I want to add a six-axis robot arm with its own gripper and pedestal to our catalogue. The buyers are small press shops where someone still lifts deep, oily pressings out by hand. Figure on 200 a year. They'll pay about €35,000, so it has to leave here for under €20,000 with all bought parts. We're a machine builder: our boring head stops at 100 mm, and we can't grind gear teeth, so that work goes out.

The pressings weigh up to 16 kg and are 1.5 mm steel. Their floor lies up to 250 mm below the rim and has a 200 x 300 mm window. There's an 8.2 mm tooling hole in the middle of one long side of the window and a matching slot opposite, 224 mm apart. The arm must carry 24 kg at the flange, gripper included, and reach 1,730 mm to the wrist centre. I want a loaded half turn at full reach within 3 seconds, work all the way round, and the part tipped 30 degrees to drain. It should repeat within 0.1 mm. A part mustn't drop when air or power fails, and no loose lines at the wrist for a pressing to catch.

It bolts to a concrete floor, with a foot inside 500 mm square, and the whole machine stays under 400 kg so a small forklift can place it. It runs from our 200 V three-phase servo cabinet and 6 bar shop air, in oil mist and dust. Buyers will want to fit other tools later, so the tool face has to be ISO 9409-1-80-6-M8.

## Design

**What the long tool does to the wrist**

The pressing's floor sits 250 mm below its rim, so the gripper must be long. I put its pads 370 mm below the flange, which is 470 mm from the J5 axis. I size for 18 kg of pressing plus 6 kg of gripper, the full 24. Their moment about J5 is 18 × 0.47 + 6 × 0.35 = 10.6 kg m. Held level that is 104 N m; at 30° from plumb it is 52 N m.

That settles where the wrist motors go. A J6 motor in line with the flange is simple, but a 400 W unit is 124 mm long and pushes the load out by as much. The level moment grows by 24 × 9.81 × 0.124 = 29 N m, and at 30° the wrist then needs 66 N m. The hollow strain wave drive that suits J4 gives 65 N m. So both wrist motors sit back in the forearm and drive by toothed belts, 600 mm long for J5 and 900 mm for J6. A mitre pair inside the wrist turns the J6 drive through the corner. J4 gives 65 N m, J5 71 and J6 33.

The same 65 N m sets the loaded swing: 65 / 10.6 is about 6 m/s² sideways. At full reach I cruise at 90°/s, which takes 4.3 m/s² inward and leaves 4.2 m/s², or 2.4 rad/s², for speeding up. Half a turn takes 3.14 / 1.57 + 1.57 / 2.4 = 2.65 s. With an estimated 200 kg m² that asks 480 N m of J1, which is rated at 800.

**Links and large drives**

The shoulder stands 150 mm ahead of J1, the lower arm is 760 mm, and the forearm is 795 mm with a 200 mm rise. Stretched out: 150 + 760 + √(795² + 200²) = 1,730 mm.

A forked lower arm would be stiff, but it would have to straddle the elbow with its motor, about 330 mm, and need a second bearing at each joint. I use a one-sided arm and let the reducers' own main bearings carry it. The price is twist, when J1 brakes with the forearm square to the arm. The arm is therefore a closed box with 9 mm walls, and the conduit runs in a channel on top of it.

At full stretch J2 holds 24 × 9.81 × 1.58 = 372 N m for the load. From estimated link masses, the arm adds 9.81 × (28 × 0.38 + 33 × 0.8 + 18 × 1.3 + 4 × 1.58) = 655 N m. That makes about 1,030 N m against a rated 1,225. J3 needs about 335 N m of its 500. A tilted tool adds up to 65 N m to both, which brings J2 to 1,095. Both use solid cycloidal reducers with the motor on the axis. At its peak J2 puts 3,500 N m of tilt on the J1 bearings, which allow 3,920. With the arm upright, its sideways push acts 0.4 m above them and adds roughly 1,000 N m to J2's 3,060. That goes over, so J2's peak must be lowered; by how much is still to be worked out.

J1 gets a hollow cycloidal reducer, because cables led round the outside would have to wrap through a full turn. Its motor stands beside the axis and drives through a 26 to 88 spur pair.

Cost decides the motor list: one 3.6 kW type, two of 2.6 kW and three of 400 W cover six axes. The fastest of the large ones needs 165 V of the cabinet's 200.

**A stop that allows the whole circle**

A fixed stop has width, so it ends the travel short of 180° one way or the other. I use a block that slides 34 mm either way on two shoulder screws, and the turret's lug is caught at 183° in both directions. In an overrun both screws tear through a 2.6 mm web. Its S355 plate is only sure of 470 MPa, and 2 × 12 × 2.6 mm at 470 MPa is 29 kN. Over 60 mm that would absorb 1,760 J, while arm, load and a drive that keeps pushing bring an estimated 1,820 J. A thicker web would put more force on turret lug, screws and lower arm, so I make the tear longer instead. Over 70 mm it absorbs 2,050 J, and the drive's longer push brings the other side to 1,205 + 720 = 1,925 J.

**Iron below, aluminium above**

At 200 a year I sand cast the large pieces. Dies would cost too much for this number, and the closed arm needs a core. The base is grey iron and the turret ductile iron, where weight sits low. Lower arm, elbow, forearm, wrist and cast covers are A356, because iron there would weigh 2.7 times as much and J2 would have to lift it. Castings get 1.1° of draft on most walls and 3 mm of stock on most machined faces.

The large reducer and motor seats, 110 to 199 mm, are beyond the boring head. They are milled and gauged to H7 before unclamping. Only the two spur pairs need their flanks ground outside; the mitre gears are bought.

The pedestal is welded from a 254 mm square tube and two plates. Its floor plate is 450 mm square, with anchors on a 390 mm square.

**Holding an oily sheet by its window**

Suction cups come to mind first. At 6 m/s² a 16 kg part pushes sideways with 96 N. With a friction of 0.1 on oily sheet, the cups must pull 960 N besides the 157 N of weight. Four 60 mm cups at 0.6 bar give about 680 N, and they let go when the air fails.

So the gripper goes through the window with its two feet lengthwise, turns a quarter, and lifts the sheet from below on rubber pads. An 8 mm pin on each foot enters the tooling hole and the slot. A J1 stop at peak torque brings an estimated 395 N sideways; if one pin took it all, the sheet would bear 395 / (8 × 1.5) = 33 MPa. Two air cylinders press jaws down from above with 210 N each. Between pin tip and open jaw there are 6.5 mm for the sheet to turn in.

Check valves keep the jaws shut without air, and a two-coil valve keeps its position without power. The feet carry the weight in any case, and every motor has a brake. The frame is laser-cut aluminium plate, screwed edge to face, which needs no patterns.

**Lines through the wrist**

The harness enters behind the base, lies in a flat spiral under the J1 deck and rises through the hollow reducer. A conduit crosses shoulder and elbow. Wrist wires and tool lines pass J4 in a 28.6 mm bore; two 3 mm hoses and a sensor cable go on through 18 mm at J5 and 15 mm at J6. A spiral takes up J5, and a coil between the gripper's risers takes up J6. These last lines are a harness of their own, renewed as a wear part.

**Building and servicing it**

The J1 reducer goes into the turret from below, then the base is bolted on. The lower arm receives both its reducers on the bench before it meets the turret. Elbow, forearm, wrist and flange follow, then the covers, and the robot goes onto its pedestal last. The forearm comes off whole with wrist, motors and belts. A plug and two hose joints under the near cover let the J5 belt be changed without unthreading the tool lines.

**Check against the brief**

- Reach: met, 1,730 mm.
- 24 kg at the flange: met within the wrist moment. The controller must limit tilt, speed and braking from the tool's data: the 395 N stop would put 395 / 18 × 10.6 = 233 N m on J4, whose peak is 195.
- 16 kg tipped 30°: met; 18 kg asks 52 N m of 65. Held level, 18 kg is not allowed. About 9 kg asks (9 × 0.47 + 6 × 0.35) × 9.81 = 62 N m, so the gripper must be weighed before that is allowed.
- Loaded half turn: met by calculation, 2.65 s.
- All the way round: met, 180° either way, with the stop at 183°.
- 250 mm deep pressings, window and tooling holes: met, with 370 mm from flange to pads and pins 224 mm apart. The feet are 244 mm long, and the frame turns within 2 × √(60.5² + 74²) = 191 mm.
- Repeat within 0.1 mm: to be tested. Backlash in the J1 spur pair alone is 0.14 / 88 / 36 × 1,730 = 0.08 mm at full reach, and 0.13 mm if tolerances open the gears' centres by 0.14 mm. That would miss, so the controller must approach fine positions from one side.
- Foot: met, 450 mm. The anchors' pull on the concrete isn't known yet and must be calculated. Mass: met at an estimated 338 kg.
- Tool face: met, six M8 on 80 mm with a 50 mm recess. 200 V: met at 165 V, but the cabinet's drives must be checked for J2's 44 A peak. 6 bar: met, it gives the jaws their 210 N.
- No drop on lost air or power: provided for, to be tested.
- Wrist lines: met; they run inside the arm or between the gripper's plates.
- Oil mist and dust: provided for, to be tested. Gaskets and lip seals close the gear rooms and the forearm. Each electrical box has a gasket under its lid and a second one under its foot, where oil would creep in between bare metal faces, and sealant round and between the wires where they enter. Liquid gasket goes behind the plate that carries the elbow's box and under the heads of the lid screws, as these screw holes open into the boxes. The elbow's plugs and grommets are NBR, as EPDM swells in oil. The turret's cable tub and the lower arm's channel are not sealed, so all wires, sleeves and plugs in them are bought in grades that stand oil.
- Cost: not costed. Quotes and shop hours must be summed against the €20,000. Shared motors, catalogue reducers, sand patterns and flat gripper plates serve it.

Three weak spots remain. The overrun slider has only 6% in hand with the weakest plate that S355 allows, and its tearing is worked out, not tried, so the slider needs a test before release. The J6 coil may flex tighter than its hoses like, so the first set needs a cycle test. The lower arm is hard to feed where channel floor meets flanks, so the first castings should be X-rayed.

design.py (build123d, millimetres) builds the pieces and their assembly, and ends with product, the parts list, where each made piece names the folder of its shop programs. Its other words: bodies: what moves as one, the first standing still; joins: how the copies of a body hold; joints: a tree, each at 0 in the pose drawn; holds_by: the pair that keeps a setting, or hand, or load; flexible: thin and springy; stops: copies that meet at the end of a range; couples: gears, screws, belts and cables; order: each copy with the way it comes from, and how far; show: about six seconds of the product at work; stands: false if it is held, hung or bolted down; mounted: what a wall, door or bench holds; yearly: how many are made in a year; spec: the ratings, loads, sizes and flows of such a product; drives: what moves each axis; tools: tool points with their payload; unit: two parts of one bought reducer or screw; harnesses: wires and cables with their ends, holds and runs, cut to length; tolerances: datums, sizes and fits that matter, by piece. Part 1 of 6:

FILE: design.py
"""Six-axis handling robot (24 kg, 1730 reach) on a pedestal, with a double-sided clamp gripper for sheet pressings."""
import math
from functools import cache
from typing import NamedTuple

from build123d import *

# ---------------------------------------------------------------- links and pose
PEDESTAL_H = 250
SHOULDER = (150, 505)  # J2, ahead of J1 and above the base's underside
ARM_L = 760
ELBOW_RISE = 200
FOREARM_L = 795
LEAN_BACK, FOREARM_RISE, TOOL_TILT = 27.4, 8.6, 3.2

# Base and turret have z up. From the lower arm on, x runs along the link and z to the near side
BASE = Pos(0, 0, PEDESTAL_H)
ARM = BASE * Rot(90, 0, 0) * Pos(*SHOULDER) * Rot(0, 0, 90 + LEAN_BACK)
ELBOW = ARM * Pos(ARM_L, 0) * Rot(0, 0, FOREARM_RISE - 90 - LEAN_BACK)
FORE = ELBOW * Pos(FOREARM_L, ELBOW_RISE)
WRIST = FORE * Rot(0, 0, TOOL_TILT - FOREARM_RISE)  # the flange looks along -y

DRAFT, POCKET_DRAFT = 1.1, 2
STOCK = 3  # on cast faces that are machined
LEAD = 0.6  # lead-in chamfer of seats and spigots
PLAY, DRIVE_PLAY, TIGHT = 0.04, 0.02, 0.06  # off a spigot's diameter; off one that centres a motor, reducer or gear (h6 in H7); on a pressed one's
END_ROOM = 0.3  # behind a bearing whose shaft is located by a reducer
SHEET, PLATE = 4.76, 9.53
GASKET_T, GASKET = 1, 0.85  # cover gaskets, as cut and as squeezed
ZERO_PIN = 6  # with an axis at zero, a gauge pin or key enters both of its links
PITCH = {3: 0.5, 4: 0.7, 5: 0.8, 6: 1, 8: 1.25, 10: 1.5, 12: 1.75, 16: 2}
CLEAR = {3: 3.4, 4: 4.5, 5: 5.5, 6: 6.6, 8: 9, 10: 11, 12: 13.5, 16: 18}
WAYS = {"+X": (1, 0, 0), "-X": (-1, 0, 0), "+Y": (0, 1, 0), "-Y": (0, -1, 0), "+Z": (0, 0, 1), "-Z": (0, 0, -1)}
CUT = Mode.SUBTRACT


# ---------------------------------------------------------------- sketches and features
def point(way, level, spot=(0, 0)):
    """A spot on the face that looks along way: (x, y) on a Z face, (x, z) on a Y face, (y, z) on an X face."""
    place = list(spot[:2])
    place.insert("XYZ".index(way[1]), level)
    return Vector(*place)


def seat(way, level, spot=(0, 0), turn=0):
    """A place on such a face, with its z pointing out."""
    return Location(Plane(point(way, level, spot), x_dir=(0, 1, 0) if way[1] == "X" else (1, 0, 0), z_dir=WAYS[way])) * Rot(0, 0, turn)


def polar(r, angle, at=(0, 0)):
    return at[0] + r * math.cos(math.radians(angle)), at[1] + r * math.sin(math.radians(angle))


def ring(pcd, count, at=(0, 0), start=0):
    return [polar(pcd / 2, start + k * 360 / count, at) for k in range(count)]


def grid(first, second):
    return [(a, b) for a in first for b in second]


def laid(points, at=(0, 0), angle=0):
    return [(*polar(p[1], angle + 90, polar(p[0], angle, at)), *p[2:]) for p in points]


def oblong(a0, a1, b0, b1, r=0):
    return [(a0, b0, r), (a1, b0, r), (a1, b1, r), (a0, b1, r)]


def disc(d, at=(0, 0)):
    return oblong(at[0] - d / 2, at[0] + d / 2, at[1] - d / 2, at[1] + d / 2, d / 2)


def both_sides(half):
    """An outline that is symmetric about its second axis."""
    return half + [(-p[0], *p[1:]) for p in half[::-1]]


def four_sides(quarter):
    """An outline that is symmetric about both axes."""
    return both_sides([(a, -b, r) for a, b, r in quarter[::-1]] + quarter)


def corners(points, inset=0):
    """An outline (a, b, corner radius) moved in by inset, anticlockwise: the start, middle, end and centre of each corner."""
    points = [(*p, 0)[:3] for p in points]
    if sum(p[0] * q[1] - q[0] * p[1] for p, q in zip(points, points[1:] + points[:1])) < 0:
        points = points[::-1]
    out = []
    for before, here, after in zip(points[-1:] + points[:-1], points, points[1:] + points[:1]):
        u, v = (Vector(here[:2]) - Vector(before[:2])).normalized(), (Vector(after[:2]) - Vector(here[:2])).normalized()
        left_u, left_v, hand = Vector(-u.Y, u.X), Vector(-v.Y, v.X), math.copysign(1, u.cross(v).Z)
        r = max(here[2] - hand * inset, 0) * hand
        centre = Vector(here[:2]) + (left_u + left_v) * ((inset + r) / (1 + u.dot(v)))
        out.append((centre - left_u * r, centre - (left_u + left_v).normalized() * r, centre - left_v * r, centre))
    return out


def moved_in(points, inset):
    """An outline with round corners, moved in by inset."""
    out = []
    for start, middle, _, centre in corners(points, inset):
        r = (start - centre).length
        corner = centre + (middle - centre) * (r * r / (start - centre).dot(middle - centre))
        out.append((corner.X, corner.Y, r))
    return out


def outline(points, inset=0):
    bends, edges = corners(points, inset), []
    if all((b[3] - bends[0][3]).length < 1e-6 for b in bends):
        return Face(Wire.make_circle((bends[0][0] - bends[0][3]).length, Plane(bends[0][3])))
    for (start, middle, end, _), following in zip(bends, bends[1:] + bends[:1]):
        if (end - start).length > 1e-6:
            edges.append(Edge.make_three_point_arc(start, middle, end))
        if (following[0] - end).length > 1e-6:
            edges.append(Edge.make_line(end, following[0]))
    return Face(Wire(edges))


def pad(points, start, end, axis="Z", draft=0, edge=0, inset=0):
    """An outline extruded along an axis, narrowing by the draft, with its far edge rounded."""
    way, height = "+-"[end < start] + axis, abs(end - start)
    plane = Plane(seat(way, start))
    flat = [(*tuple(plane.to_local_coords(point(way, start, p)))[:2], *p[2:]) for p in points]
    with BuildPart() as feature:
        extrude(outline(flat, inset), height, dir=(0, 0, 1), taper=draft)
        if edge:
            fillet(feature.faces().sort_by(Axis.Z)[-1].edges(), edge)
    return feature.solid().moved(plane.location)


def turned(profile, axis="Z", at=(0, 0)):
    """A profile (radius, place along the axis, corner radius) revolved."""
    with BuildPart() as feature:
        revolve(Plane.XZ * outline(profile), Axis.Z)
    return feature.solid().moved(seat("+" + axis, 0, at))


def rod(d, start, end, axis="Z", at=(0, 0), bore=0):
    return turned(oblong(bore / 2, d / 2, start, end), axis, at)


def blend(casting, shapes, r):
    """Add to a casting, with a fillet all round where the two meet."""
    add(shapes)
    fillet(casting.edges(Select.NEW), r)


def drafted_ends(start, end, reach):
    """An outline that gives the ends of a barrel their draft, both ways from a parting through its axis."""
    lean = reach * math.tan(math.radians(DRAFT))
    return [(start + lean, -reach), (end - lean, -reach), (end, 0), (end - lean, reach), (start + lean, reach), (start, 0)]


def lofted(rows, parting=0, wall=0, draft=DRAFT, step=20):
    """A smooth body along x through rows (x, y0, y1, z0, z1, edge radius at z0, at z1), drafted both ways from the parting."""
    rates = [[(v - u) / (b[0] - a[0]) for u, v in zip(a, b)] for a, b in zip(rows, rows[1:])]
    slopes = [rates[0], *([2 * p * q / (p + q) if p * q > 0 else 0 for p, q in zip(a, b)] for a, b in zip(rates, rates[1:])), rates[-1]]
    count, lean, sections = round((rows[-1][0] - rows[0][0]) / step), 1.3 * math.tan(math.radians(draft)), []
    for i in range(count + 1):
        x = rows[0][0] + i * (rows[-1][0] - rows[0][0]) / count
        k = min(sum(r[0] <= x for r in rows), len(rows) - 1) - 1
        h = rows[k + 1][0] - rows[k][0]
        t = (x - rows[k][0]) / h
        _, y0, y1, z0, z1, r0, r1 = ((1 + 2 * t) * (1 - t) ** 2 * a + t * (1 - t) ** 2 * h * p + t * t * (3 - 2 * t) * b + t * t * (t - 1) * h * q
                                     for a, b, p, q in zip(rows[k], rows[k + 1], slopes[k], slopes[k + 1]))
        low, high = lean * abs(parting - z0), lean * abs(z1 - parting)
        waist = z0 + 1 < parting < z1 - 1
        section = [(y0 + low, z0, r0), (y1 - low, z0, r0), *[(y1, parting)] * waist, (y1 - high, z1, r1), (y0 + high, z1, r1), *[(y0, parting)] * waist]
        sections.append(Plane.YZ.offset(x) * outline(section, wall).outer_wire())
    return Solid.make_loft(sections)


class Holes(NamedTuple):
    """Holes from a face. kind: drill, tap or ream; sink: a counterbore (diameter, depth), or a countersink's diameter."""
    way: str
    level: float
    spots: list
    d: float
    depth: float
    kind: str = "drill"
    through: bool = False
    sink: object = None
    pitch: float = 0  # if not coarse

    def lead(self):
        return self.pitch or PITCH[self.d]

    def drilled(self):
        """The drill's diameter, and its depth to the shoulder."""
        if self.kind == "tap":
            return round(self.d - self.lead() + 0.01, 1), self.depth + (0.5 if self.through else 2 * self.lead())
        if self.kind == "ream":
            return self.d - 0.2, self.depth + 0.5
        return self.d, self.depth + 0.5 * self.through

    def solids(self):
        r, (drill, deep) = self.d / 2, self.drilled()
        mouth = [(r, 0)]
        if isinstance(self.sink, tuple):
            mouth = [(r, -self.sink[1]), (self.sink[0] / 2, -self.sink[1]), (self.sink[0] / 2, 0)]
        elif self.sink:
            mouth = [(r, r - self.sink / 2), (self.sink / 2, 0)]
        pilot = [(drill / 2, -deep), (drill / 2, -self.depth)] * (drill < self.d)
        floor = [(0, -deep), (r, -deep)] if self.through else [(0, -deep - 0.3 * drill), *pilot, (r, -self.depth)]
        hole = turned([*floor, *mouth, (0, 0)])
        return [hole.moved(place) for place in self.places()]

    def places(self, lift=0):
        return [seat(self.way, self.level, spot) * Pos(0, 0, lift) for spot in self.spots]


class Bore(NamedTuple):
    """A bored or circled recess. rough: the hole that is there before; a fit is H7 and has a lead-in."""
    way: str
    level: float
    at: tuple
    d: float
    depth: float
    rough: float = 0
    fit: bool = True

    def solids(self):
        r = self.d / 2
        mouth = [(r, -LEAD), (r + LEAD, 0)] if self.fit else [(r, 0)]
        return [turned([(0, -self.depth), (r, -self.depth), *mouth, (0, 0)]).moved(seat(self.way, self.level, self.at))]


class Flat(NamedTuple):
    """A milled face: what stands over level inside the outline comes off."""
    way: str
    level: float
    points: list
    stock: float = STOCK

    def solids(self):
        return [pad(self.points, self.level, self.level + sum(WAYS[self.way]) * (self.stock + 0.5), self.way[1])]


def cutters(features):
    return [solid for feature in features.values() for solid in feature.solids()]


def cored(shell, core, features):
    """A casting: its outer body less its cores, then machined."""
    with BuildPart() as casting:
        add(shell)
        add(core, mode=CUT)
        add(cutters(features), mode=CUT)
    return casting.part


# ---------------------------------------------------------------- bought drive units
class Cycloid(NamedTuple):
    """Two-stage cycloidal reducer: the carrier's face is z = 0, and the case's flange lies between two heights."""
    size: int  # rated torque, in tens of N m
    ratio: int
    od: float
    pilot: float
    carrier: float
    length: float
    flange: tuple
    case_bolts: tuple  # thread, count, pitch circle
    carrier_bolts: tuple
    shaft: float
    kg: float


class Wave(NamedTuple):
    """Hollow strain wave unit: its flange seats on z = 0, the output looks up and the input down."""
    size: int
    od: float
    flange: float
    body: float
    depth: float
    out_z: float
    in_z: float
    bore: float
    shaft: float
    out_d: float
    in_d: float
    case_bolts: tuple
    out_bolts: tuple
    in_bolts: tuple
    grams: tuple


class Servo(NamedTuple):
    """AC servo with brake and encoder: its flange's face is z = 0, the shaft points up, the sockets are on +x."""
    frame: float
    body: float
    length: float
    flange: float
    pilot: float
    pcd: float
    bolt: int
    shaft: float
    shaft_l: float
    key: float
    watts: int
    torque: float
    top_rpm: int
    amps: float
    kg: float


RV1 = Cycloid(120, 36, 250, 199, 176, 73, (28, 50), (10, 14, 233), (12, 9, 142), 70, 21)  # its bearings allow 3920 N m of tilt; J2 at its peak asks 3500
RV2 = Cycloid(125, 144, 221, 186, 160, 80, (26, 50), (10, 16, 204), (12, 12, 128), 36, 13.9)
RV3 = Cycloid(50, 125, 165, 137, 112, 65, (20, 42), (8, 12, 151), (10, 9, 86), 36, 6.5)
WAVE32 = Wave(32, 147, 11, 115, 32.5, 25, 39.5, 36, 44, 97, 54, (5, 12, 132), (6, 8, 82), (4, 6, 45), (3060, 900, 400))
WAVE25 = Wave(25, 107, 10, 85, 30.5, 15, 36.5, 25, 32, 86, 38, (5, 8, 96), (5, 16, 77), (3, 6, 31.5), (1450, 470, 180))  # its flange is tapped
WAVE20 = Wave(20, 95, 8, 74, 25.5, 19, 31.5, 21, 26, 62, 34, (3, 12, 84), (4, 8, 38), (3, 6, 27.5), (938, 276, 120))
# The large motors are wound for 3000 rpm, 0.6 N m an amp: at the axes' top speeds (4000, 4560, 4375 rpm) they need 145, 165 and 159 of the 200 V
BIG = Servo(130, 185, 230, 12, 110, 145, 8, 22, 55, 6, 3600, 11.5, 5000, 19.2, 12.5)
MID = Servo(130, 161, 206, 12, 110, 145, 8, 22, 55, 6, 2600, 8.3, 5000, 13.8, 10)
SMALL = Servo(60, 102, 124, 7, 50, 70, 5, 14, 30, 5, 400, 1.27, 6500, 2.8, 1.7)
J1_GEARS, J4_GEARS = (2, 26, 88), (1, 38, 62)  # module, teeth of pinion and wheel
J4_RATIO, J5_RATIO, J6_RATIO = 50, 80, 50
BELT_PITCH, BELT_W, PULLEY_TEETH, BELT_Z = 5, 9, 32, 95
J5_BELT, J6_BELT = 600, 900
MITRE_MODULE, MITRE_TEETH = 1.5, 36
CONDUIT_D = 36
CORD, GLAND, WIDE_FACE_RING, FACE_RING, INPUT_SEAL = 2.5, 1.9, 100, 66, (36, 52, 7)  # O-rings are squeezed 20 to 24%; on a carrier they lie between grease holes and bolts
ROOT_SEAL, WRIST_SEAL, SHAFT_SEAL = (32, 62, 8), (18, 30, 7), (15, 26, 7)
J1_DATUM_D, DATUM_D = 62, 48  # bored with a reducer's seat and probed from the other side, so that the motor's seat is true to it within 0.01
CARRIER_SUNK, GREASE_R = 3, 43  # depth of a carrier's pilot; radius of the grease outlets under the J1 and J2 carriers
J2_CARRIER_TURN, J3_CARRIER_TURN = 15, 10  # the grease galleries pass between two bolts
J3_DOWEL, OUTPUT_DOWEL = (10, 30), (6, 12)
DIAMOND_LAND, DIAMOND_FLANK = 2, 50  # the J3 dowel clocks the carrier by two lands, and leaves the centring to the pilot; flanks in degrees to the lands
DIAMOND_TIGHT = 0.01  # its shank is m6, in a reamed hole
J3_DOWEL_TURN, OUTPUT_DOWEL_IN = 60, 4
J3_DOWEL_AT = polar(RV3.carrier_bolts[2] / 2, J3_DOWEL_TURN)
OUTPUT_DOWELS = {WAVE32: [polar(WAVE32.out_bolts[2] / 2, 22.5)], WAVE25: [(0, -29)], WAVE20: []}


def spigot(d):
    return d - DRIVE_PLAY


def circle_of(bolts, at=(0, 0), start=0):
    return ring(bolts[2], bolts[1], at, start)


def centres(gears):
    return gears[0] * (gears[1] + gears[2]) / 2


def clip_reach(d):
    """From a P-clip's screw to the middle of its loop."""
    return d / 2 + 10


# ---------------------------------------------------------------- pedestal
FLOOR_W, FLOOR_T, TOP_T, FOOT_W = 450, 19.05, 18, 375
COLUMN_W, COLUMN_WALL, COLUMN_R = 254, 9.525, 30
COLUMN_H = PEDESTAL_H - FLOOR_T - TOP_T
ANCHORS, ANCHOR_D, VENT_D = grid((-195, 195), (-195, 195)), 22, 80
BASE_BOLTS, BASE_DOWELS = grid((-167.5, 167.5), (-167.5, 167.5)), [(170, -125), (170, 125)]
BASE_DOWEL = 12, 24  # a round pin places the base, and a diamond pin clocks it
TOP_PLATE_SEATS = {f"{name} seat": Flat("+Z", TOP_T, oblong(x, x + 95, -190, 190), FLOOR_T - TOP_T) for name, x in (("front", 95), ("rear", -190))}
FLOOR_CUTS = {"anchor holes": Holes("+Z", FLOOR_T, ANCHORS, ANCHOR_D, FLOOR_T, through=True, sink=ANCHOR_D + 1)}
TOP_PLATE_CUTS = {
    "base threads": Holes("+Z", TOP_T, BASE_BOLTS, 16, TOP_T, "tap", True),
    "dowel holes": Holes("+Z", TOP_T, BASE_DOWELS, 12, 12, "ream"),
}


def clipped_square(width, clip=10):
    return [p for turn in (0, 90, 180, 270) for p in laid([(width / 2, width / 2 - clip), (width / 2 - clip, width / 2)], angle=turn)]


def flat_piece(points, thickness, holes=(), cuts=None):
    """A laser-cut blank on z = 0, with what is machined into it afterwards."""
    with BuildPart() as piece:
        with BuildSketch():
            add(outline(points))
            for hole in holes:
                add(outline(hole), mode=CUT)
        extrude(amount=thickness)
        if cuts:
            add(cutters(cuts), mode=CUT)
    return piece.part


FLOOR_BLANK = clipped_square(FLOOR_W), FLOOR_T, [disc(ANCHOR_D, p) for p in ANCHORS]
TOP_BLANK = clipped_square(FOOT_W), FLOOR_T, [disc(VENT_D)]


def make_floor_plate():
    return flat_piece(*FLOOR_BLANK, FLOOR_CUTS)


def make_top_plate():
    return flat_piece(*TOP_BLANK, TOP_PLATE_SEATS | TOP_PLATE_CUTS)


def box_section(w, h, wall, r, length):
    with BuildPart() as tube:
        with BuildSketch():
            RectangleRounded(w, h, r)
            RectangleRounded(w - 2 * wall, h - 2 * wall, r - wall, mode=CUT)
        extrude(amount=length)
    return tube.part


def make_column():
    return box_section(COLUMN_W, COLUMN_W, COLUMN_WALL, COLUMN_R, COLUMN_H)


# ---------------------------------------------------------------- base
BASE_PARTING, FOOT_H, DRUM_R, DRUM_H = 7, 30, 195, 166
DECK_UNDER, J1_SEAT, TUBE_SEAT_D = 75, 100, 58  # the deck is 25 thick, in EN-GJL-250
J1_ZERO_Z = 158
BOX_BACK, BOX_HALF, BOX_TOP = -314, 125, 142
BOX_ROOM = oblong(-111, 111, 19, 126, 12)
BOX_PAD = oblong(BOX_BACK, -203, -100, 100, 8)
PLATE_SCREWS = grid((-90, 0, 90), (13, 132.5))
BATTERY_AT, STOP_X, STOP_PINS, STOP_TRAVEL = (-288.5, 0), -246, 79, 34
STOP_SCREWS, STOP_SUNK = grid([STOP_X], (-STOP_PINS, STOP_PINS)), 14  # their shoulders stand in bored seats, and take the shear
BOARD_HOLES, BOX_SCREWS = grid((-14, 14), (-24, 24)), [(0, -42), (0, 42)]  # from the middle of either small box
MAIN_D, ARM_BUNDLE_D = 21, 17  # the harness below the first branch, and above it
BASE_CLIP, BASE_CLIP_Z = (-135, clip_reach(MAIN_D)), 58
EARTH_X, EARTH_AT = -292, (-95, 110)  # just behind the connector plate
CABLE_FLOOR_D, CABLE_FLOOR_T, CABLE_FLOOR_Z, CABLE_FLOOR_SCREWS = 350, 3, 7, ring(336, 6, start=30)  # closes the base from below; the J1 loop glides on it
BASE_CUTS = {
    "sole": Flat("-Z", 0, oblong(-200, 200, -190, 190)),
    "bolt face": Flat("-Z", DECK_UNDER, disc(190)),
    "clip post": Flat("-Z", BASE_CLIP_Z, disc(30, BASE_CLIP)),
    "floor recess": Bore("-Z", 0, (0, 0), CABLE_FLOOR_D + 2, CABLE_FLOOR_Z, 310, False),
    "floor threads": Holes("-Z", CABLE_FLOOR_Z, CABLE_FLOOR_SCREWS, 4, 9, "tap"),
    "tube seat": Bore("-Z", DECK_UNDER, (0, 0), TUBE_SEAT_D, 32, 50),
    "dowel holes": Holes("-Z", 0, BASE_DOWELS, 12, 14, "ream"),
    "carrier bolts": Holes("-Z", DECK_UNDER, circle_of(RV1.carrier_bolts), CLEAR[12], 31, through=True),
    "grease way": Holes("-Z", DECK_UNDER, [(-GREASE_R, 0)], 9, J1_SEAT - DECK_UNDER, through=True),
    "grease outlet": Holes("-Z", DECK_UNDER, [(-GREASE_R, 0)], 10, 10, "tap", pitch=1),
    "clip thread": Holes("-Z", BASE_CLIP_Z, [BASE_CLIP], 5, 12, "tap"),
    "box top": Flat("+Z", BOX_TOP, oblong(BOX_BACK - 6, -201, -102, 102)),
    "face under the case": Flat("+Z", J1_SEAT + CARRIER_SUNK, disc(RV1.pilot + 7)),
    "reducer seat": Bore("+Z", J1_SEAT + CARRIER_SUNK, (0, 0), RV1.carrier, CARRIER_SUNK, 50),
    "O-ring recess": Bore("+Z", J1_SEAT, (0, 0), WIDE_FACE_RING + 2 * CORD, GLAND, 50, False),
    "foot bolts": Holes("+Z", FOOT_H, BASE_BOLTS, CLEAR[16], FOOT_H, through=True, sink=(26, 16)),
    "stop threads": Holes("+Z", BOX_TOP, STOP_SCREWS, 10, STOP_SUNK + 17, "tap", True, (12, STOP_SUNK)),
    "box threads": Holes("+Z", BOX_TOP, laid(BOX_SCREWS, BATTERY_AT), 5, 16, "tap", True),
    "board threads": Holes("+Z", BOX_TOP, laid(BOARD_HOLES, BATTERY_AT), 3, 8, "tap"),
    "battery lead": Holes("+Z", BOX_TOP, laid([(11, 37)], BATTERY_AT), 12, 16, through=True),
    "back face": Flat("-X", BOX_BACK, oblong(-128, 128, 4, 148), 6),
    "earth seat": Flat("-X", EARTH_X, disc(22, EARTH_AT)),
    "earth thread": Holes("-X", EARTH_X, [EARTH_AT], 5, 12, "tap"),
    "plate threads": Holes("-X", BOX_BACK, PLATE_SCREWS, 5, 12, "tap"),
    "J1 zero hole": Holes("+X", DRUM_R - 2.8, [(0, J1_ZERO_Z)], ZERO_PIN, 9, "ream", True),
}


def base_core(prints=1):
    """The room under the deck and the tunnel to the connector plate."""
    with BuildPart() as core:
        add(turned([(0, -STOCK - 1), (157, -STOCK - 1), (160, BASE_PARTING), (160, 24, 4), (184, 30, 6), (183, DECK_UNDER - STOCK, 10), (0, DECK_UNDER - STOCK)]))
        add(pad(BOX_ROOM, BOX_BACK - 6 - prints, -120, "X") - rod(2 * DRUM_R, 0, DRUM_H))
        add(pad(oblong(-70, 70, 19, 70, 12), -210, -120, "X"))
        add([pad(disc(38, spot), BOX_TOP, BOX_TOP - STOP_SUNK - 17, draft=POCKET_DRAFT, edge=3) for spot in STOP_SCREWS], mode=CUT)
        add(pad(laid(oblong(-20, 9, -9, 20, 6), EARTH_AT), EARTH_X - STOCK, EARTH_X + 20, "X"), mode=CUT)
        add(pad(disc(24, BASE_CLIP), 88, BASE_CLIP_Z - STOCK, draft=POCKET_DRAFT), mode=CUT)
    return core.part


@cache
def base_shell():
    foot, box = oblong(-FOOT_W / 2, FOOT_W / 2, -FOOT_W / 2, FOOT_W / 2, 20), both_sides([(BOX_HALF, BOX_BACK - 5.5, 4), (BOX_HALF, -146, 3), (160, -105, 5)])
    with BuildPart() as shell:
        add(turned([(0, 5), (DRUM_R - 0.1, 5), (DRUM_R, BASE_PARTING), (DRUM_R - 3, DRUM_H - 3), (DRUM_R - 5, DRUM_H - 3), (DRUM_R - 5.2, DRUM_H), (0, DRUM_H)]))
        blend(shell, pad(foot, BASE_PARTING, FOOT_H, draft=DRAFT, edge=3), 6)
        add(pad(foot, BASE_PARTING, -STOCK, draft=DRAFT))
        add(pad([(-108, -4), (108, -4), (102, 5, 3), (-102, 5, 3)], -200, 200, "Y"), mode=CUT)  # relief between the feet
        for y in (-140, 140):  # datum lugs
            add([pad(oblong(170, 199, y - 18, y + 18, 6), BASE_PARTING, z, draft=DRAFT, edge=edge) for z, edge in ((FOOT_H - 4, 2), (-STOCK, 0))])
        for points, top in ((oblong(-28, 28, -198, -170, 10), FOOT_H + 2), (oblong(-54, 54, 170, 198, 6), FOOT_H - 9)):  # a lug on the near side, a low ledge on the far one
            add([pad(points, BASE_PARTING, z, draft=DRAFT, edge=edge) for z, edge in ((top, 2), (5, 0))])
        add(pad([(y, x, r) for x, y, r in box], BASE_PARTING, BOX_TOP - 3, draft=DRAFT, edge=1))
        add(pad(BOX_PAD, BOX_TOP - 5, BOX_TOP + STOCK, draft=DRAFT))
        cup = turned([(0, 65), (24, 65), (25, J1_SEAT + CARRIER_SUNK + STOCK), (97, J1_SEAT + CARRIER_SUNK + STOCK, 2), (99, 97, 3), (181, 97, 8), (184, DRUM_H + 1), (0, DRUM_H + 1)])
        ribs = [pad(laid(oblong(134, 200, -6, 6, 5.5), angle=a), 90, 150, draft=DRAFT, edge=3) for a in range(0, 360, 45)]
        add(cup - ribs, mode=CUT)
    return shell.part


def make_base():
    return cored(base_shell(), base_core(), BASE_CUTS)


# ---------------------------------------------------------------- turret
SKIRT_Z, SKIRT_TOP, TUB_FLOOR, TUB_TOP, FRONT_DECK = 169, 188, 205, 290, 277
J1_CASE_SEAT, J1_MOTOR_SEAT, J1_BEARING_Z = J1_SEAT + RV1.flange[1], 250, 224
J1_MOTOR_AT, J1_MOTOR_TURN = (0, centres(J1_GEARS)), 50
J1_MOTOR_SCREWS = ring(MID.pcd, 4, J1_MOTOR_AT, J1_MOTOR_TURN - 135)
J2_CARRIER_T, J2_ADAPTER_T, J2_MOTOR_T, J2_ADAPTER_D, J2_ADAPTER_PCD = 78, 48, 32, 176, 162  # toward the near side from J1
BOSS_R, BOSS_FAR, BOSS_NEAR, CHEEK_FAR, CHEEK_NEAR = 132, 30, 125, 40, 110
CHEEK = [(-76, 200, 4), (215, 200, 4), (215, 330, 30), (262, 440, 20), (150, 560, 20), (20, 538, 20), (-76, 282, 20)]
CHEEK_POCKET = [(-44, 300, 12), (92, 300, 12), (92, 372, 12), (12, 450, 12)]
SCOOP, GUARD_POCKET = [(122, 296, 14), (160, 296, 14), (198, 376, 14), (122, 376, 14)], oblong(-58, 104, 252, 284, 10)
BUTTRESS = [(268, 100, 260, -60, 100, 6, 10), (300, 100, 260, -60, 84, 6, 10), (350, 100, 260, -60, 22, 6, 10), (408, 100, 260, -60, -24, 6, 10)]
J2_ZERO, J2_GALLERY = (141, 140), (-60, SHOULDER[1])  # radius and direction on the lower arm; the grease outlet in the boss's front
SERVICE_Y, SERVICE_SCREWS = 208, grid((16, 108), (247, 277))
GUARD_SEAT, GUARD_SCREWS = 215, [(-60, -156), (60, -156)]
EYE_AT, EYE_SEAT = (-132, -50), 291
TUB_CLIP, TUB_CLIP_Z, TIE_SCREWS = (-109, 50), 297, grid([66], (-8, 8))
TURRET_CUTS = {
    "case seat": Flat("-Z", J1_CASE_SEAT, disc(262)),
    "case pilot": Bore("-Z", J1_CASE_SEAT, (0, 0), RV1.pilot, 26, 188),
    "bearing seat": Bore("-Z", J1_BEARING_Z, (0, 0), 100, 10 + END_ROOM, 56),
    "ring relief": Bore("-Z", J1_BEARING_Z + 10 + END_ROOM, (0, 0), 94, 1 - END_ROOM, 56, False),
    "seal seat": Bore("-Z", J1_BEARING_Z + 11, (0, 0), 72, 8, 56),
    "J1 datum bore": Bore("-Z", J1_BEARING_Z + 19, (0, 0), J1_DATUM_D, 11, 56),
    "case threads": Holes("-Z", J1_CASE_SEAT, circle_of(RV1.case_bolts), 10, 21, "tap"),
    "motor seat": Flat("+Z", J1_MOTOR_SEAT, disc(168.6, J1_MOTOR_AT)),
    "motor O-ring recess": Bore("+Z", J1_MOTOR_SEAT, J1_MOTOR_AT, MID.pilot + 6.6, GLAND, 0, False),
    "motor pilot": Bore("+Z", J1_MOTOR_SEAT - GLAND, J1_MOTOR_AT, MID.pilot, 7 - GLAND),
    "pinion room": Bore("+Z", J1_MOTOR_SEAT - 7, J1_MOTOR_AT, 62, 52, 0, False),
    "inner motor thread": Holes("+Z", J1_MOTOR_SEAT, J1_MOTOR_SCREWS[:1], 8, 15, "tap", True),
    "motor threads": Holes("+Z", J1_MOTOR_SEAT, J1_MOTOR_SCREWS[1:], 8, 15, "tap"),
    "tie pad": Flat("+Z", J1_MOTOR_SEAT, oblong(36, 80, -14.5, 20)),
    "tie threads": Holes("+Z", J1_MOTOR_SEAT, TIE_SCREWS, 5, 12, "tap"),
    "grease inlet": Holes("+Z", J1_MOTOR_SEAT - 2, [(-72, -20)], 10, J1_MOTOR_SEAT - 2 - J1_BEARING_Z, "tap", True, (16, 1), 1),  # old grease leaves under the reducer
    "eye post": Flat("+Z", EYE_SEAT, disc(36, EYE_AT)),
    "eye thread": Holes("+Z", EYE_SEAT, [EYE_AT], 10, 21, "tap"),
    "clip post": Flat("+Z", TUB_CLIP_Z, disc(34, TUB_CLIP)),
    "clip thread": Holes("+Z", TUB_CLIP_Z, [TUB_CLIP], 5, 12, "tap"),
    "rear guard post": Flat("+Z", GUARD_SEAT, disc(30, GUARD_SCREWS[0])),
    "front guard post": Flat("+Z", GUARD_SEAT, disc(30, GUARD_SCREWS[1])),
    "guard threads": Holes("+Z", GUARD_SEAT, GUARD_SCREWS, 6, 12, "tap"),
    "face under the case": Flat("-Y", -J2_CARRIER_T - CARRIER_SUNK, disc(RV2.pilot + 7, SHOULDER)),
    "carrier seat": Bore("-Y", -J2_CARRIER_T - CARRIER_SUNK, SHOULDER, RV2.carrier, CARRIER_SUNK, 44),
    "O-ring recess": Bore("-Y", -J2_CARRIER_T, SHOULDER, WIDE_FACE_RING + 2 * CORD, GLAND, 44, False),
    "grease way": Holes("-Y", GLAND - J2_CARRIER_T, [polar(GREASE_R, 0, SHOULDER)], 8, 19),
    "J2 zero hole": Holes("-Y", -122, [polar(J2_ZERO[0], J2_ZERO[1] + 90, SHOULDER)], ZERO_PIN, 10, "ream"),
    "input seal seat": Bore("-Y", GLAND - J2_CARRIER_T, SHOULDER, *INPUT_SEAL[1:], 44),
    "J2 datum bore": Bore("-Y", GLAND - J2_CARRIER_T + INPUT_SEAL[2], SHOULDER, DATUM_D, 28, 44),
    "brace threads": Holes("-Y", -122, [(26, 433), (148, 360)], 10, 12, "tap", sink=(16, 1), pitch=1),
    "adapter seat": Bore("+Y", -J2_ADAPTER_T + 6, SHOULDER, J2_ADAPTER_D, 6, 44),
    "carrier bolts": Holes("+Y", -J2_ADAPTER_T, circle_of(RV2.carrier_bolts, SHOULDER, J2_CARRIER_TURN), CLEAR[12], 33, through=True, sink=(20, 13)),
    "adapter threads": Holes("+Y", -J2_ADAPTER_T, ring(J2_ADAPTER_PCD, 4, SHOULDER, 15), 6, 14, "tap"),
    "lifting hole": Holes("+Y", -45, [(163, 652)], 14, 20, through=True, sink=(20, 1.5)),
    "service face": Flat("+Y", SERVICE_Y, oblong(-12, 126, 230, 292)),
    "service threads": Holes("+Y", SERVICE_Y, SERVICE_SCREWS, 5, 9, "tap", True),
    "J2 grease gallery": Holes("+X", SHOULDER[0] + BOSS_R, [J2_GALLERY], 9, BOSS_R - GREASE_R - 2),
    "J2 grease outlet": Holes("+X", SHOULDER[0] + BOSS_R, [J2_GALLERY], 10, 11, "tap", pitch=1),
    "J1 zero hole": Holes("+X", 228, [(0, J1_ZERO_Z)], ZERO_PIN, 27, "ream", True),
}


def round_with_noses(r, noses):
    """A circle with blunt noses (direction, reach, tip radius) whose flanks touch it."""
    spans = [math.degrees(math.acos((r - tip) / (reach - tip))) for _, reach, tip in noses]
    points = []
    for k, (angle, _, tip) in enumerate(noses):
        points.append((*polar(r / math.cos(math.radians(spans[k])), angle), tip))
        start = angle + spans[k]
        sweep = (noses[(k + 1) % len(noses)][0] - spans[(k + 1) % len(noses)] - start) % 360
        points += [(*polar(r / math.cos(math.radians(sweep / 4)), start + sweep * f), r) for f in (0.25, 0.75)]
    return points


@cache
def turret_cheek():
    """The shoulder: cheek, buttress and J2 boss, whose front follows a cone that grows out of the drum."""
    with BuildPart() as cheek:
        add(pad(CHEEK, -CHEEK_FAR, -CHEEK_NEAR, "Y", edge=3))
        add(pad(CHEEK_POCKET, -CHEEK_FAR + 1, -CHEEK_NEAR + 16, "Y", POCKET_DRAFT, 8), mode=CUT)
        add(pad(GUARD_POCKET, -CHEEK_NEAR - 1, -CHEEK_FAR - 16, "Y", POCKET_DRAFT, 6), mode=CUT)
        blend(cheek, lofted(BUTTRESS, -60, draft=0).moved(Location(Plane((0, 0, 0), x_dir=(0, 0, 1), z_dir=(0, 1, 0)))), 3)
        add(pad(SCOOP, 110, -50, "Y", DRAFT, 9), mode=CUT)
        add(pad(SCOOP, -44, -94, "Y", edge=4, inset=8) & turned([(0, 290), (173, 290), (230, 411), (0, 411)]), mode=CUT)
        add(turned([(0, 200), (186, 200), (186, 290, 10), (243, 411), (330, 560), (0, 560)]), mode=Mode.INTERSECT)
        land = turned([(0, -100), (168, -100), (168, -CHEEK_NEAR + 1), (156, -122, 6), (0, -122)], "Y", SHOULDER)
        add(land & pad([(-30, 390), (60, 300), (168, 300), (236, 420), (150, 505), (22, 530)], -90, -130, "Y"))
        add(turned([(0, -BOSS_FAR), (BOSS_R, -BOSS_FAR, 10), (BOSS_R, -BOSS_NEAR, 3), (0, -BOSS_NEAR)], "Y", SHOULDER))
        blend(cheek, pad(oblong(118, 193, 620, 667, 3), -45, -65, "Y"), 3)  # lifting lug
        blend(cheek, pad(disc(40, (42, 368)), -100, -118, "Y", POCKET_DRAFT, 3), 3)
        add(pad(oblong(-45, 19, 319, 337, 9), -100, -113, "Y", POCKET_DRAFT, 1.5))  # pad for the casting's number
        far = [(0, -BOSS_FAR + 1), (104, -BOSS_FAR + 1), (94, -J2_ADAPTER_T + 6, 4), (22, -J2_ADAPTER_T + 6)]
        land = -J2_CARRIER_T - CARRIER_SUNK - STOCK
        near = [(22, land), (87, land, 2), (90, -70, 4), (115, -70, 6), (117, -BOSS_NEAR - 1), (0, -BOSS_NEAR - 1)]
        add(turned(far + near, "Y", SHOULDER), mode=CUT)
    return cheek.part


@cache
def turret_shell():
    drum, bay = round_with_noses(192, [(180, 227, 110)]), oblong(-96, 128, 60, SERVICE_Y - 2, 14)
    with BuildPart() as turret:
        add(pad(round_with_noses(207, [(0, 229, 40), (180, 243, 60)]), SKIRT_Z, SKIRT_TOP, draft=DRAFT, edge=2))
        add(pad(drum, SKIRT_TOP - 1, TUB_TOP, draft=DRAFT))
        add(turned([(0, SKIRT_TOP - 2), (203.5, SKIRT_TOP - 2), (203, SKIRT_TOP + 0.5), (193, SKIRT_TOP + 4, 12), (192, 207), (0, 207)]))  # cove over the skirt
        add([pad(bay, 235, TUB_TOP), pad(bay, 235, 222, draft=40)])
        add(pad(oblong(-9, 123, 234, 289, 6), SERVICE_Y - 6, SERVICE_Y + STOCK, "Y"))
        add(pad(oblong(-80, -30, 258, 276, 9), SERVICE_Y - 6, SERVICE_Y - 0.5, "Y", edge=1))
        tub = pad(drum, TUB_TOP + 1, TUB_FLOOR, draft=DRAFT, edge=5, inset=9) & pad(oblong(-300, 112, -300, 300, 5), TUB_TOP + 2, TUB_FLOOR - 1, draft=DRAFT)
        add([tub, pad(oblong(-88, 119, 70, SERVICE_Y - 9, 8), TUB_TOP + 1, 240, edge=3)], mode=CUT)
        add(pad([(-124, TUB_TOP + 1), (-121, 212, 6), (118, 212, 6), (121, TUB_TOP + 1)], -125, -220, "Y"), mode=CUT)  # the guard closes this side
        add(pad(oblong(128, 200, -160, 160, 5), FRONT_DECK, TUB_TOP + 4) & turned([(0, FRONT_DECK), (192, FRONT_DECK, 3), (192, TUB_TOP + 3, 5), (0, TUB_TOP + 3)]))
        add(pad(disc(216), TUB_FLOOR - 2, J1_MOTOR_SEAT - 2, draft=DRAFT, edge=8))  # gear case
        add(turned([(0, TUB_FLOOR - 2), (72, TUB_FLOOR - 2), (84, 224), (83.4, J1_MOTOR_SEAT + STOCK), (0, J1_MOTOR_SEAT + STOCK)], at=J1_MOTOR_AT))
        add(pad(oblong(38, 78, -13, 18, 5), 240, J1_MOTOR_SEAT + STOCK, draft=DRAFT))
        for spot, d, top in [(EYE_AT, 34, EYE_SEAT), (TUB_CLIP, 32, TUB_CLIP_Z), *((p, 24, GUARD_SEAT) for p in GUARD_SCREWS)]:
            add(pad(disc(d, spot), TUB_FLOOR - 2, top + STOCK, draft=DRAFT))
        add(turret_cheek())
        add(pad(disc(256), SKIRT_Z, J1_CASE_SEAT - STOCK, draft=DRAFT))
        add(pad(disc(48, (0, 246)), 184, 193, "X", POCKET_DRAFT, 1))  # round pad on the drum's front
        add(pad(oblong(-239, -216, -13, 13, 6), SKIRT_TOP - 3, SKIRT_TOP + 8, draft=12, edge=2))  # heel on the skirt's rear nose
        add(pad(oblong(201, 228, -12, 12, 5), SKIRT_Z, J1_CASE_SEAT, draft=DRAFT))  # J1 stop lug
    return turret.part


def turret_hollows():
    """What is left out from below: the ring under the tub, the room under the front deck, and the gear case."""
    under = turned([(128, SKIRT_Z), (130, TUB_FLOOR - 11, 6), (180, TUB_FLOOR - 11, 6), (182, SKIRT_Z)])
    return [under - pad(disc(86, J1_MOTOR_AT), TUB_FLOOR, SKIRT_Z - 1, draft=POCKET_DRAFT),
            pad([(131, -85, 8), (174, -40, 30), (174, 40, 30), (131, 85, 8)], TUB_FLOOR - 20, FRONT_DECK - 2, draft=POCKET_DRAFT, edge=4),
            turned([(0, 140), (96.5, 140), (93.5, J1_BEARING_Z, 4), (30, J1_BEARING_Z), (29, 262), (0, 262)])]


def make_turret():
    return cored(turret_shell(), turret_hollows(), TURRET_CUTS)


# ---------------------------------------------------------------- lower arm
ARM_PARTING, ARM_FACE, ARM_WALL, ARM_COVER_T = 152, 208, 18, 4.76
J2_CASE_T, J3_CASE_T = J2_CARRIER_T + RV2.flange[1], 108
J3_AT = (ARM_L, 0)
LOW_HUB, TOP_HUB = (122, 175), (85, 168)  # radius, outer face
ARM_ROWS = [(24, -114, 114, 135, 172, 14, 9), (60, -103, 109, 133, 183, 15, 9), (92, -90, 103, 131, 190, 16, 9), (145, -68, 96, 129, 199, 16, 9),
            (200, -50, 98, 119, 205, 17, 9), (255, -35, 100, 108, 208, 20, 9), (330, -26, 101, 84, 208, 22, 9), (380, -26, 102, 80, 208, 22, 9),
            (520, -28, 104, 80, 208, 22, 9), (565, -30, 100, 82, 208, 22, 9), (615, -36, 92, 98, 200, 22, 9), (674, -51, 83, 112, 186, 22, 9),
            (710, -66, 80, 113, 176, 22, 9), (744, -76, 78, 114, 165, 22, 9)]
# From hub to hub the arm is a closed box
BOX_WALL, CHANNEL_FLOOR, CORE_HOLES, CORE_HOLE_D = 9, (170, 160), grid((346, 464), [38]), 36  # the floor by the low hub, and from the cover on
ARM_RELIEFS = [([(130, -90, 24), (228, -90, 24), (228, 73, 24), (130, 73, 24)], 103, 126), ([(556, 8, 24), (690, -38, 24), (720, 130, 24), (590, 130, 24)], 79, 102)]  # outline, top, floor
RELIEF_PADS = [laid(oblong(-16, 24, -7, 7, 7), (176, -9)), laid(oblong(-24, 14, -7, 7, 7), (611, 49), -15)]
USER_BOSSES = {(478, -3): 76, (487, 81): 76, (265, -13): 103, (254, 84): 106}
ARM_POCKET, POCKET_FLOOR, POCKET_BOSS = oblong(126, 240, -16, 79, 16), 167, disc(46, (150, -16))  # in the channel, between the low hub and the cover
J3_ZERO = (96, -67)  # radius and direction
ARM_COVER = [(256, -15, 9), (546, -13, 9), (556, 88, 9), (256, 88, 9)]
ARM_COVER_SCREWS = grid((312, 405, 498), (-4, 79))
ARM_CLIP_Z, CONDUIT_Y = CHANNEL_FLOOR[1] + 2, 26
ARM_CLIPS = [(x, CONDUIT_Y + clip_reach(CONDUIT_D)) for x in (280, 530)]
BUNDLE_CLIPS, BUNDLE_CLIP_Z, ARM_EARTH = [(x, CONDUIT_Y + clip_reach(ARM_BUNDLE_D)) for x in (312, 498)], ARM_CLIP_Z + (CONDUIT_D - ARM_BUNDLE_D) / 2, (405, 57)
LOWER_ARM_CUTS = {
    "J2 face": Flat("-Z", J2_CASE_T, disc(2 * LOW_HUB[0] + 2)),
    "J3 face": Flat("-Z", J3_CASE_T, disc(2 * TOP_HUB[0] + 2, J3_AT)),
    "J2 pilot": Bore("-Z", J2_CASE_T, (0, 0), RV2.pilot, 32, 176),
    "J3 pilot": Bore("-Z", J3_CASE_T, J3_AT, RV3.pilot, 24, 125),
    "J2 threads": Holes("-Z", J2_CASE_T, circle_of(RV2.case_bolts), 10, 24, "tap"),
    "J3 threads": Holes("-Z", J3_CASE_T, circle_of(RV3.case_bolts, J3_AT), 8, 16, "tap"),
    "cover recess": Flat("+Z", ARM_FACE - ARM_COVER_T, ARM_COVER, ARM_COVER_T),
    "cover threads": Holes("+Z", ARM_FACE - ARM_COVER_T, ARM_COVER_SCREWS, 4, 11, "tap"),
    "clip threads": Holes("+Z", ARM_CLIP_Z, ARM_CLIPS, 5, BOX_WALL + 2, "tap", True),
    "bundle clip threads": Holes("+Z", BUNDLE_CLIP_Z, BUNDLE_CLIPS, 5, 12, "tap"),
    "earth thread": Holes("+Z", ARM_CLIP_Z, [ARM_EARTH], 5, BOX_WALL + 2, "tap", True),
    "J2 grease inlet": Holes("+Z", LOW_HUB[1], [(-26, 55)], 10, 12, "tap", True, (18, 3), 1),  # old grease leaves on the carriers' side
    "J3 grease inlet": Holes("+Z", TOP_HUB[1], [(802, 4)], 10, 12, "tap", True, (18, 3), 1),
    "J2 zero hole": Holes("-Z", ARM_PARTING - 20, [polar(*J2_ZERO)], ZERO_PIN, 24, "ream", True),
    "J3 zero hole": Holes("-Z", ARM_PARTING - 30, [polar(*J3_ZERO, J3_AT)], ZERO_PIN, 34, "ream", True),
}


ARM_HUBS = [((0, 0), LOW_HUB, J2_CASE_T, RV2), (J3_AT, TOP_HUB, J3_CASE_T, RV3)]


def channel_floor(x):
    return CHANNEL_FLOOR[x > ARM_COVER[0][0] - 10]


def arm_channel():
    rows = [(x, y0 + ARM_WALL, y1 - ARM_WALL, channel_floor(x), 225, 8, 3) for x, y0, y1, *_ in ARM_ROWS]
    with BuildPart() as channel:
        add(lofted([(ARM_ROWS[0][0] - 8, *rows[0][1:]), *rows[1:-1], (ARM_ROWS[-1][0] + 8, *rows[-1][1:])], 225, draft=1.4))
        add([pad(oblong(222, ARM_COVER[0][0], *across), 155, 202) for across in ((-40, CONDUIT_Y - 24), (CONDUIT_Y + 24, 100))], mode=CUT)  # cross wall at the cover's end
        add(pad(ARM_POCKET, 215, POCKET_FLOOR, edge=2))
        add(pad(POCKET_BOSS, POCKET_FLOOR - 1, LOW_HUB[1], draft=POCKET_DRAFT, edge=2), mode=CUT)
    return channel.part


def arm_reliefs(wall=0):
    """The mitred hollows in the far face, next to each hub."""
    return [pad(points, top + wall, floor + wall, draft=45, inset=-0.4 * wall) for points, top, floor in ARM_RELIEFS]


def box_core(prints=1):
    rows = [(x, y0, y1, z0, channel_floor(x), r0, 14) for x, y0, y1, z0, _, r0, _ in ARM_ROWS[2:-1]]
    with BuildPart() as core:
        add(lofted(rows, 175, BOX_WALL, step=22))
        add([*arm_reliefs(BOX_WALL), *(rod(2 * r, 60, 200, at=at) for at, (r, _), *_ in ARM_HUBS)], mode=CUT)
        add([rod(CORE_HOLE_D, 140, CHANNEL_FLOOR[1] + prints, at=spot) for spot in CORE_HOLES])
    return core.part


def arm_bosses():
    """Both hubs, and what stands in the channel: the bosses of the clips and of the cover's screws."""
    hubs = [turned([(0, case - STOCK), (r - 1, case - STOCK), (r, ARM_PARTING), (r - 0.5, face, 14), (0, face)], at=at) for at, (r, face), case, _ in ARM_HUBS]
    hubs[0] -= [pad(disc(100, polar(148, angle)), LOW_HUB[1] + 1, LOW_HUB[1] - 9, draft=30) for angle in (86, 177, -92)]  # scallops in the rim
    foot = CHANNEL_FLOOR[1] - 3
    seats = [pad(disc(20, spot), foot, top, draft=POCKET_DRAFT) for spots, top in (([*ARM_CLIPS, ARM_EARTH], ARM_CLIP_Z), (BUNDLE_CLIPS, BUNDLE_CLIP_Z)) for spot in spots]
    posts = [pad(oblong(x - 9, x + 9, y - (13 if y < 0 else 9), y + (9 if y < 0 else 14), 4), foot, ARM_FACE - 2, draft=DRAFT) for x, y in ARM_COVER_SCREWS]
    return hubs + seats + posts


def hub_cores(prints=1):
    return [turned([(0, case - STOCK - prints), (u.pilot / 2 - 3 - prints / 10, case - STOCK - prints), (u.pilot / 2 - 3, case - 2), (u.pilot / 2 - 5, face - 12, 3), (0, face - 12)], at=at)
            for at, (_, face), case, u in ARM_HUBS]

def lower_arm_shell(channel=True):
    with BuildPart() as arm:
        add(lofted(ARM_ROWS, ARM_PARTING))
        add(arm_channel(), mode=CUT if channel else Mode.PRIVATE)
        add(arm_reliefs(), mode=CUT)
        add(arm_bosses())
        add([pad(points, floor + 2, floor - 4, draft=POCKET_DRAFT, edge=1.5) for points, (*_, floor) in zip(RELIEF_PADS, ARM_RELIEFS)])
        add([pad(disc(20, spot), z + 16, z, draft=POCKET_DRAFT, edge=2) for spot, z in USER_BOSSES.items()])  # bosses for a user's bracket
        add(pad(oblong(363, 383, 3, 73, 9), 84, 78, draft=POCKET_DRAFT, edge=1))  # pad for the casting's number
        lugs = [(laid(oblong(76, 90, -9, 9, 3), J3_AT, angle), 22) for angle in (-15, 71)]
        lugs += [(laid(oblong(r - 26, r + 8, -8, 8, 7), at, angle), h) for at, (r, angle), h in (((0, 0), J2_ZERO, 20), (J3_AT, J3_ZERO, 30))]
        add([pad(points, ARM_PARTING, ARM_PARTING + z, draft=POCKET_DRAFT) for points, h in lugs for z in (4, -h)])
    return arm.part


def make_lower_arm():
    return cored(lower_arm_shell(), [box_core(), *hub_cores()], LOWER_ARM_CUTS)


# ---------------------------------------------------------------- elbow housing and its covers
J4_AT = (ELBOW_RISE, 0)
J4_MOTOR_AT = (ELBOW_RISE, -centres(J4_GEARS))
J3_CARRIER_T, J3_MOTOR_T, J3_BOLT_T = J3_CASE_T - RV3.flange[1], -20, 42
J3_SEAL_SUNK, J3_GALLERY = 14, (0, J3_CARRIER_T - 9)  # old grease leaves between the carrier and the seal
BARREL_BACK, BULKHEAD, J4_SEAT, BARREL_FRONT, BARREL_R = 143, 200, 272, 292, 81
ELBOW_BOSS = [(103, -103, 103), (103, 95, 80), (-103, 95, 88), (-103, -103, 103)]
NECK_SLANT = 42
NECK_ROWS = [(10, -100, 20, -15, 88, 12, 30), (90, -101, 20, -24, 88, 18, 32), (170, -101, 21, -40, 86, 30, 36), (250, -101, 30, -56, 76, 46, 50), (330, -100, 40, -62, 64, 58, 60)]
DOME = [(143, 274, 30), (283, 274, 46), (283, 152, 50), (236, 113, 50), (143, 116, 36)]
DOME_CAP = [(143, 274, 50), (283, 274, 62), (283, 156, 60), (232, 115, 60), (143, 118, 46)]
DOME_SEAT, DOME_TOP = 96, 178
DOME_RIM = [*DOME[:4], (203, 114, 3), (202, 103, 8), (184, 103, 8), (183, 115, 3), DOME[4]]  # with an ear beside the spout
DOME_SCREWS = [(156, 261), (265.5, 256.5), (258, 138), (193, 112)]
PORT_PAD, PORT_FACE = [(211, 78, 14), (192, 102, 14), (108, 92, 20), (101, 2, 8), (136, 2, 10)], -50
PORTS = [(183, 72), (126, 25)]
CABLE_PORT, PORT_D, CABLE_PORT_D = (146, 58), 20, 32
JUNCTION_FACE, JUNCTION_AT = -119, (36, 34)
JUNCTION_SCREWS = [(-22, 0), (22, 0)]
VALVE_SEAT, VALVE_SCREWS, VALVE_SLOT = 287, grid((170, 236), (-43, 43)), oblong(160, 180, -28, 28, 9)
VALVE_X, VALVE_HALF, VALVE_POST_HALF = (153, 228), 36, 54  # the valve's base leaves a land of 7 or more round the slot
REAR_SCREWS = grid((ELBOW_RISE - 70, ELBOW_RISE + 70), (-28, 28))
REAR_ROOM = oblong(ELBOW_RISE - 50, ELBOW_RISE + 50, -84, 84, 14)
REAR_RIM = (60, 93, 22)  # half height, half width and corner radius of the flanges of housing and rear cover
SPOUT, SPOUT_SLANT, ELBOW_CLIP_Z, BARREL_POST = (124, 121), 40, 128, (ELBOW_RISE + 16, 44)
ELBOW_HOLD = polar(-14, SPOUT_SLANT, SPOUT)
ELBOW_CLIP = polar(clip_reach(CONDUIT_D), SPOUT_SLANT - 90, ELBOW_HOLD)
ELBOW_CUTS = {
    "motor face": Flat("-Z", J3_MOTOR_T, disc(180), 6),
    "motor pilot": Bore("-Z", J3_MOTOR_T, (0, 0), MID.pilot, 8, 102),
    "motor threads": Holes("-Z", J3_MOTOR_T, ring(MID.pcd, 4, start=45), 8, 17, "tap"),
    "bolt face": Bore("-Z", J3_BOLT_T - 12, (0, 0), 103, 12, 40, False),
    "carrier bolts": Holes("-Z", J3_BOLT_T, circle_of(RV3.carrier_bolts, start=J3_CARRIER_TURN), CLEAR[10], J3_CARRIER_T - J3_BOLT_T, through=True),
    "port face": Flat("-Z", PORT_FACE, [(213, 78, 15), (193, 104, 15), (106, 94, 21), (99, 0, 9), (137, 0, 11)], 8),
    "user ports": Holes("-Z", PORT_FACE, PORTS, PORT_D, 40),
    "cable port": Bore("-Z", PORT_FACE, CABLE_PORT, CABLE_PORT_D, 30, 0, False),
    "lug hole": Holes("-Z", -14, [(-36, -119)], 14, 24, through=True, sink=(20, 1.5)),
    "J4 grease outlet": Holes("-Z", -BARREL_R, [(229, ELBOW_RISE)], 10, 10, "tap", True, pitch=1),
    "J4 zero slot": Flat("-Z", -78.5, oblong(271, BARREL_FRONT + 9, ELBOW_RISE - ZERO_PIN / 2, ELBOW_RISE + ZERO_PIN / 2, ZERO_PIN / 2), 4),
    "J4 grease inlet": Holes("+Z", BARREL_R - 4, [(226, ELBOW_RISE)], 10, 24, "tap", True, pitch=1),  # under the dome
    "face under the case": Flat("+Z", J3_CARRIER_T + CARRIER_SUNK, disc(RV3.pilot + 7)),
    "carrier seat": Bore("+Z", J3_CARRIER_T + CARRIER_SUNK, (0, 0), RV3.carrier, CARRIER_SUNK, 40),
    "dowel hole": Holes("+Z", J3_CARRIER_T, laid([J3_DOWEL_AT], angle=J3_CARRIER_TURN), J3_DOWEL[0], J3_DOWEL[1] / 2, "ream"),
    "J3 zero hole": Holes("+Z", J3_CASE_T - 3, [polar(J3_ZERO[0], J3_ZERO[1] + 90)], ZERO_PIN, 10, "ream"),
    "O-ring recess": Bore("+Z", J3_CARRIER_T, (0, 0), FACE_RING + 2 * CORD, GLAND, 40, False),
    "input seal seat": Bore("+Z", J3_CARRIER_T - GLAND, (0, 0), INPUT_SEAL[1], J3_SEAL_SUNK + INPUT_SEAL[2] - GLAND, 40),
    "J3 datum bore": Bore("+Z", J3_CARRIER_T - J3_SEAL_SUNK - INPUT_SEAL[2], (0, 0), DATUM_D, 7, 40),
    "dome face": Flat("+Z", DOME_SEAT, [(139, 278, 30), (287, 278, 46), (287, 150, 50), (230, 99, 50), (139, 99, 36)]),
    "dome threads": Holes("+Z", DOME_SEAT, DOME_SCREWS, 4, 10, "tap"),
    "clip thread": Holes("+Z", ELBOW_CLIP_Z, [ELBOW_CLIP], 5, 12, "tap"),
    "front face": Flat("+X", BARREL_FRONT, disc(190, J4_AT), 5),
    "flange room": Bore("+X", BARREL_FRONT, J4_AT, WAVE32.od + 1, BARREL_FRONT - J4_SEAT, 108, False),
    "reducer pilot": Bore("+X", J4_SEAT, J4_AT, WAVE32.body, 35, 108),
    "reducer threads": Holes("+X", J4_SEAT, circle_of(WAVE32.case_bolts, J4_AT, 15), 5, 12, "tap"),
    "rear face": Flat("-X", BARREL_BACK, oblong(ELBOW_RISE - 86, ELBOW_RISE + 100, -110, 110, 10), 50),
    "J4 motor seat": Flat("-X", BULKHEAD, oblong(ELBOW_RISE - 35, ELBOW_RISE + 35, -83, 58, 9)),
    "J4 motor pilot": Bore("-X", BULKHEAD, J4_MOTOR_AT, SMALL.pilot, 4),
    "pinion room": Bore("-X", BULKHEAD + 4, J4_MOTOR_AT, 44, 32, 0, False),
    "tube seat": Bore("-X", BULKHEAD, J4_AT, 34, 11),
    "inner J4 motor threads": Holes("-X", BULKHEAD, ring(SMALL.pcd, 4, J4_MOTOR_AT, 45)[:2], 5, 10, "tap", True),
    "post thread": Holes("-X", BULKHEAD, [BARREL_POST], 5, 10, "tap", True),
    "outer J4 motor threads": Holes("-X", BULKHEAD, ring(SMALL.pcd, 4, J4_MOTOR_AT, 45)[2:], 5, 11, "tap"),
    "cover threads": Holes("-X", BARREL_BACK, REAR_SCREWS, 5, 13, "tap"),
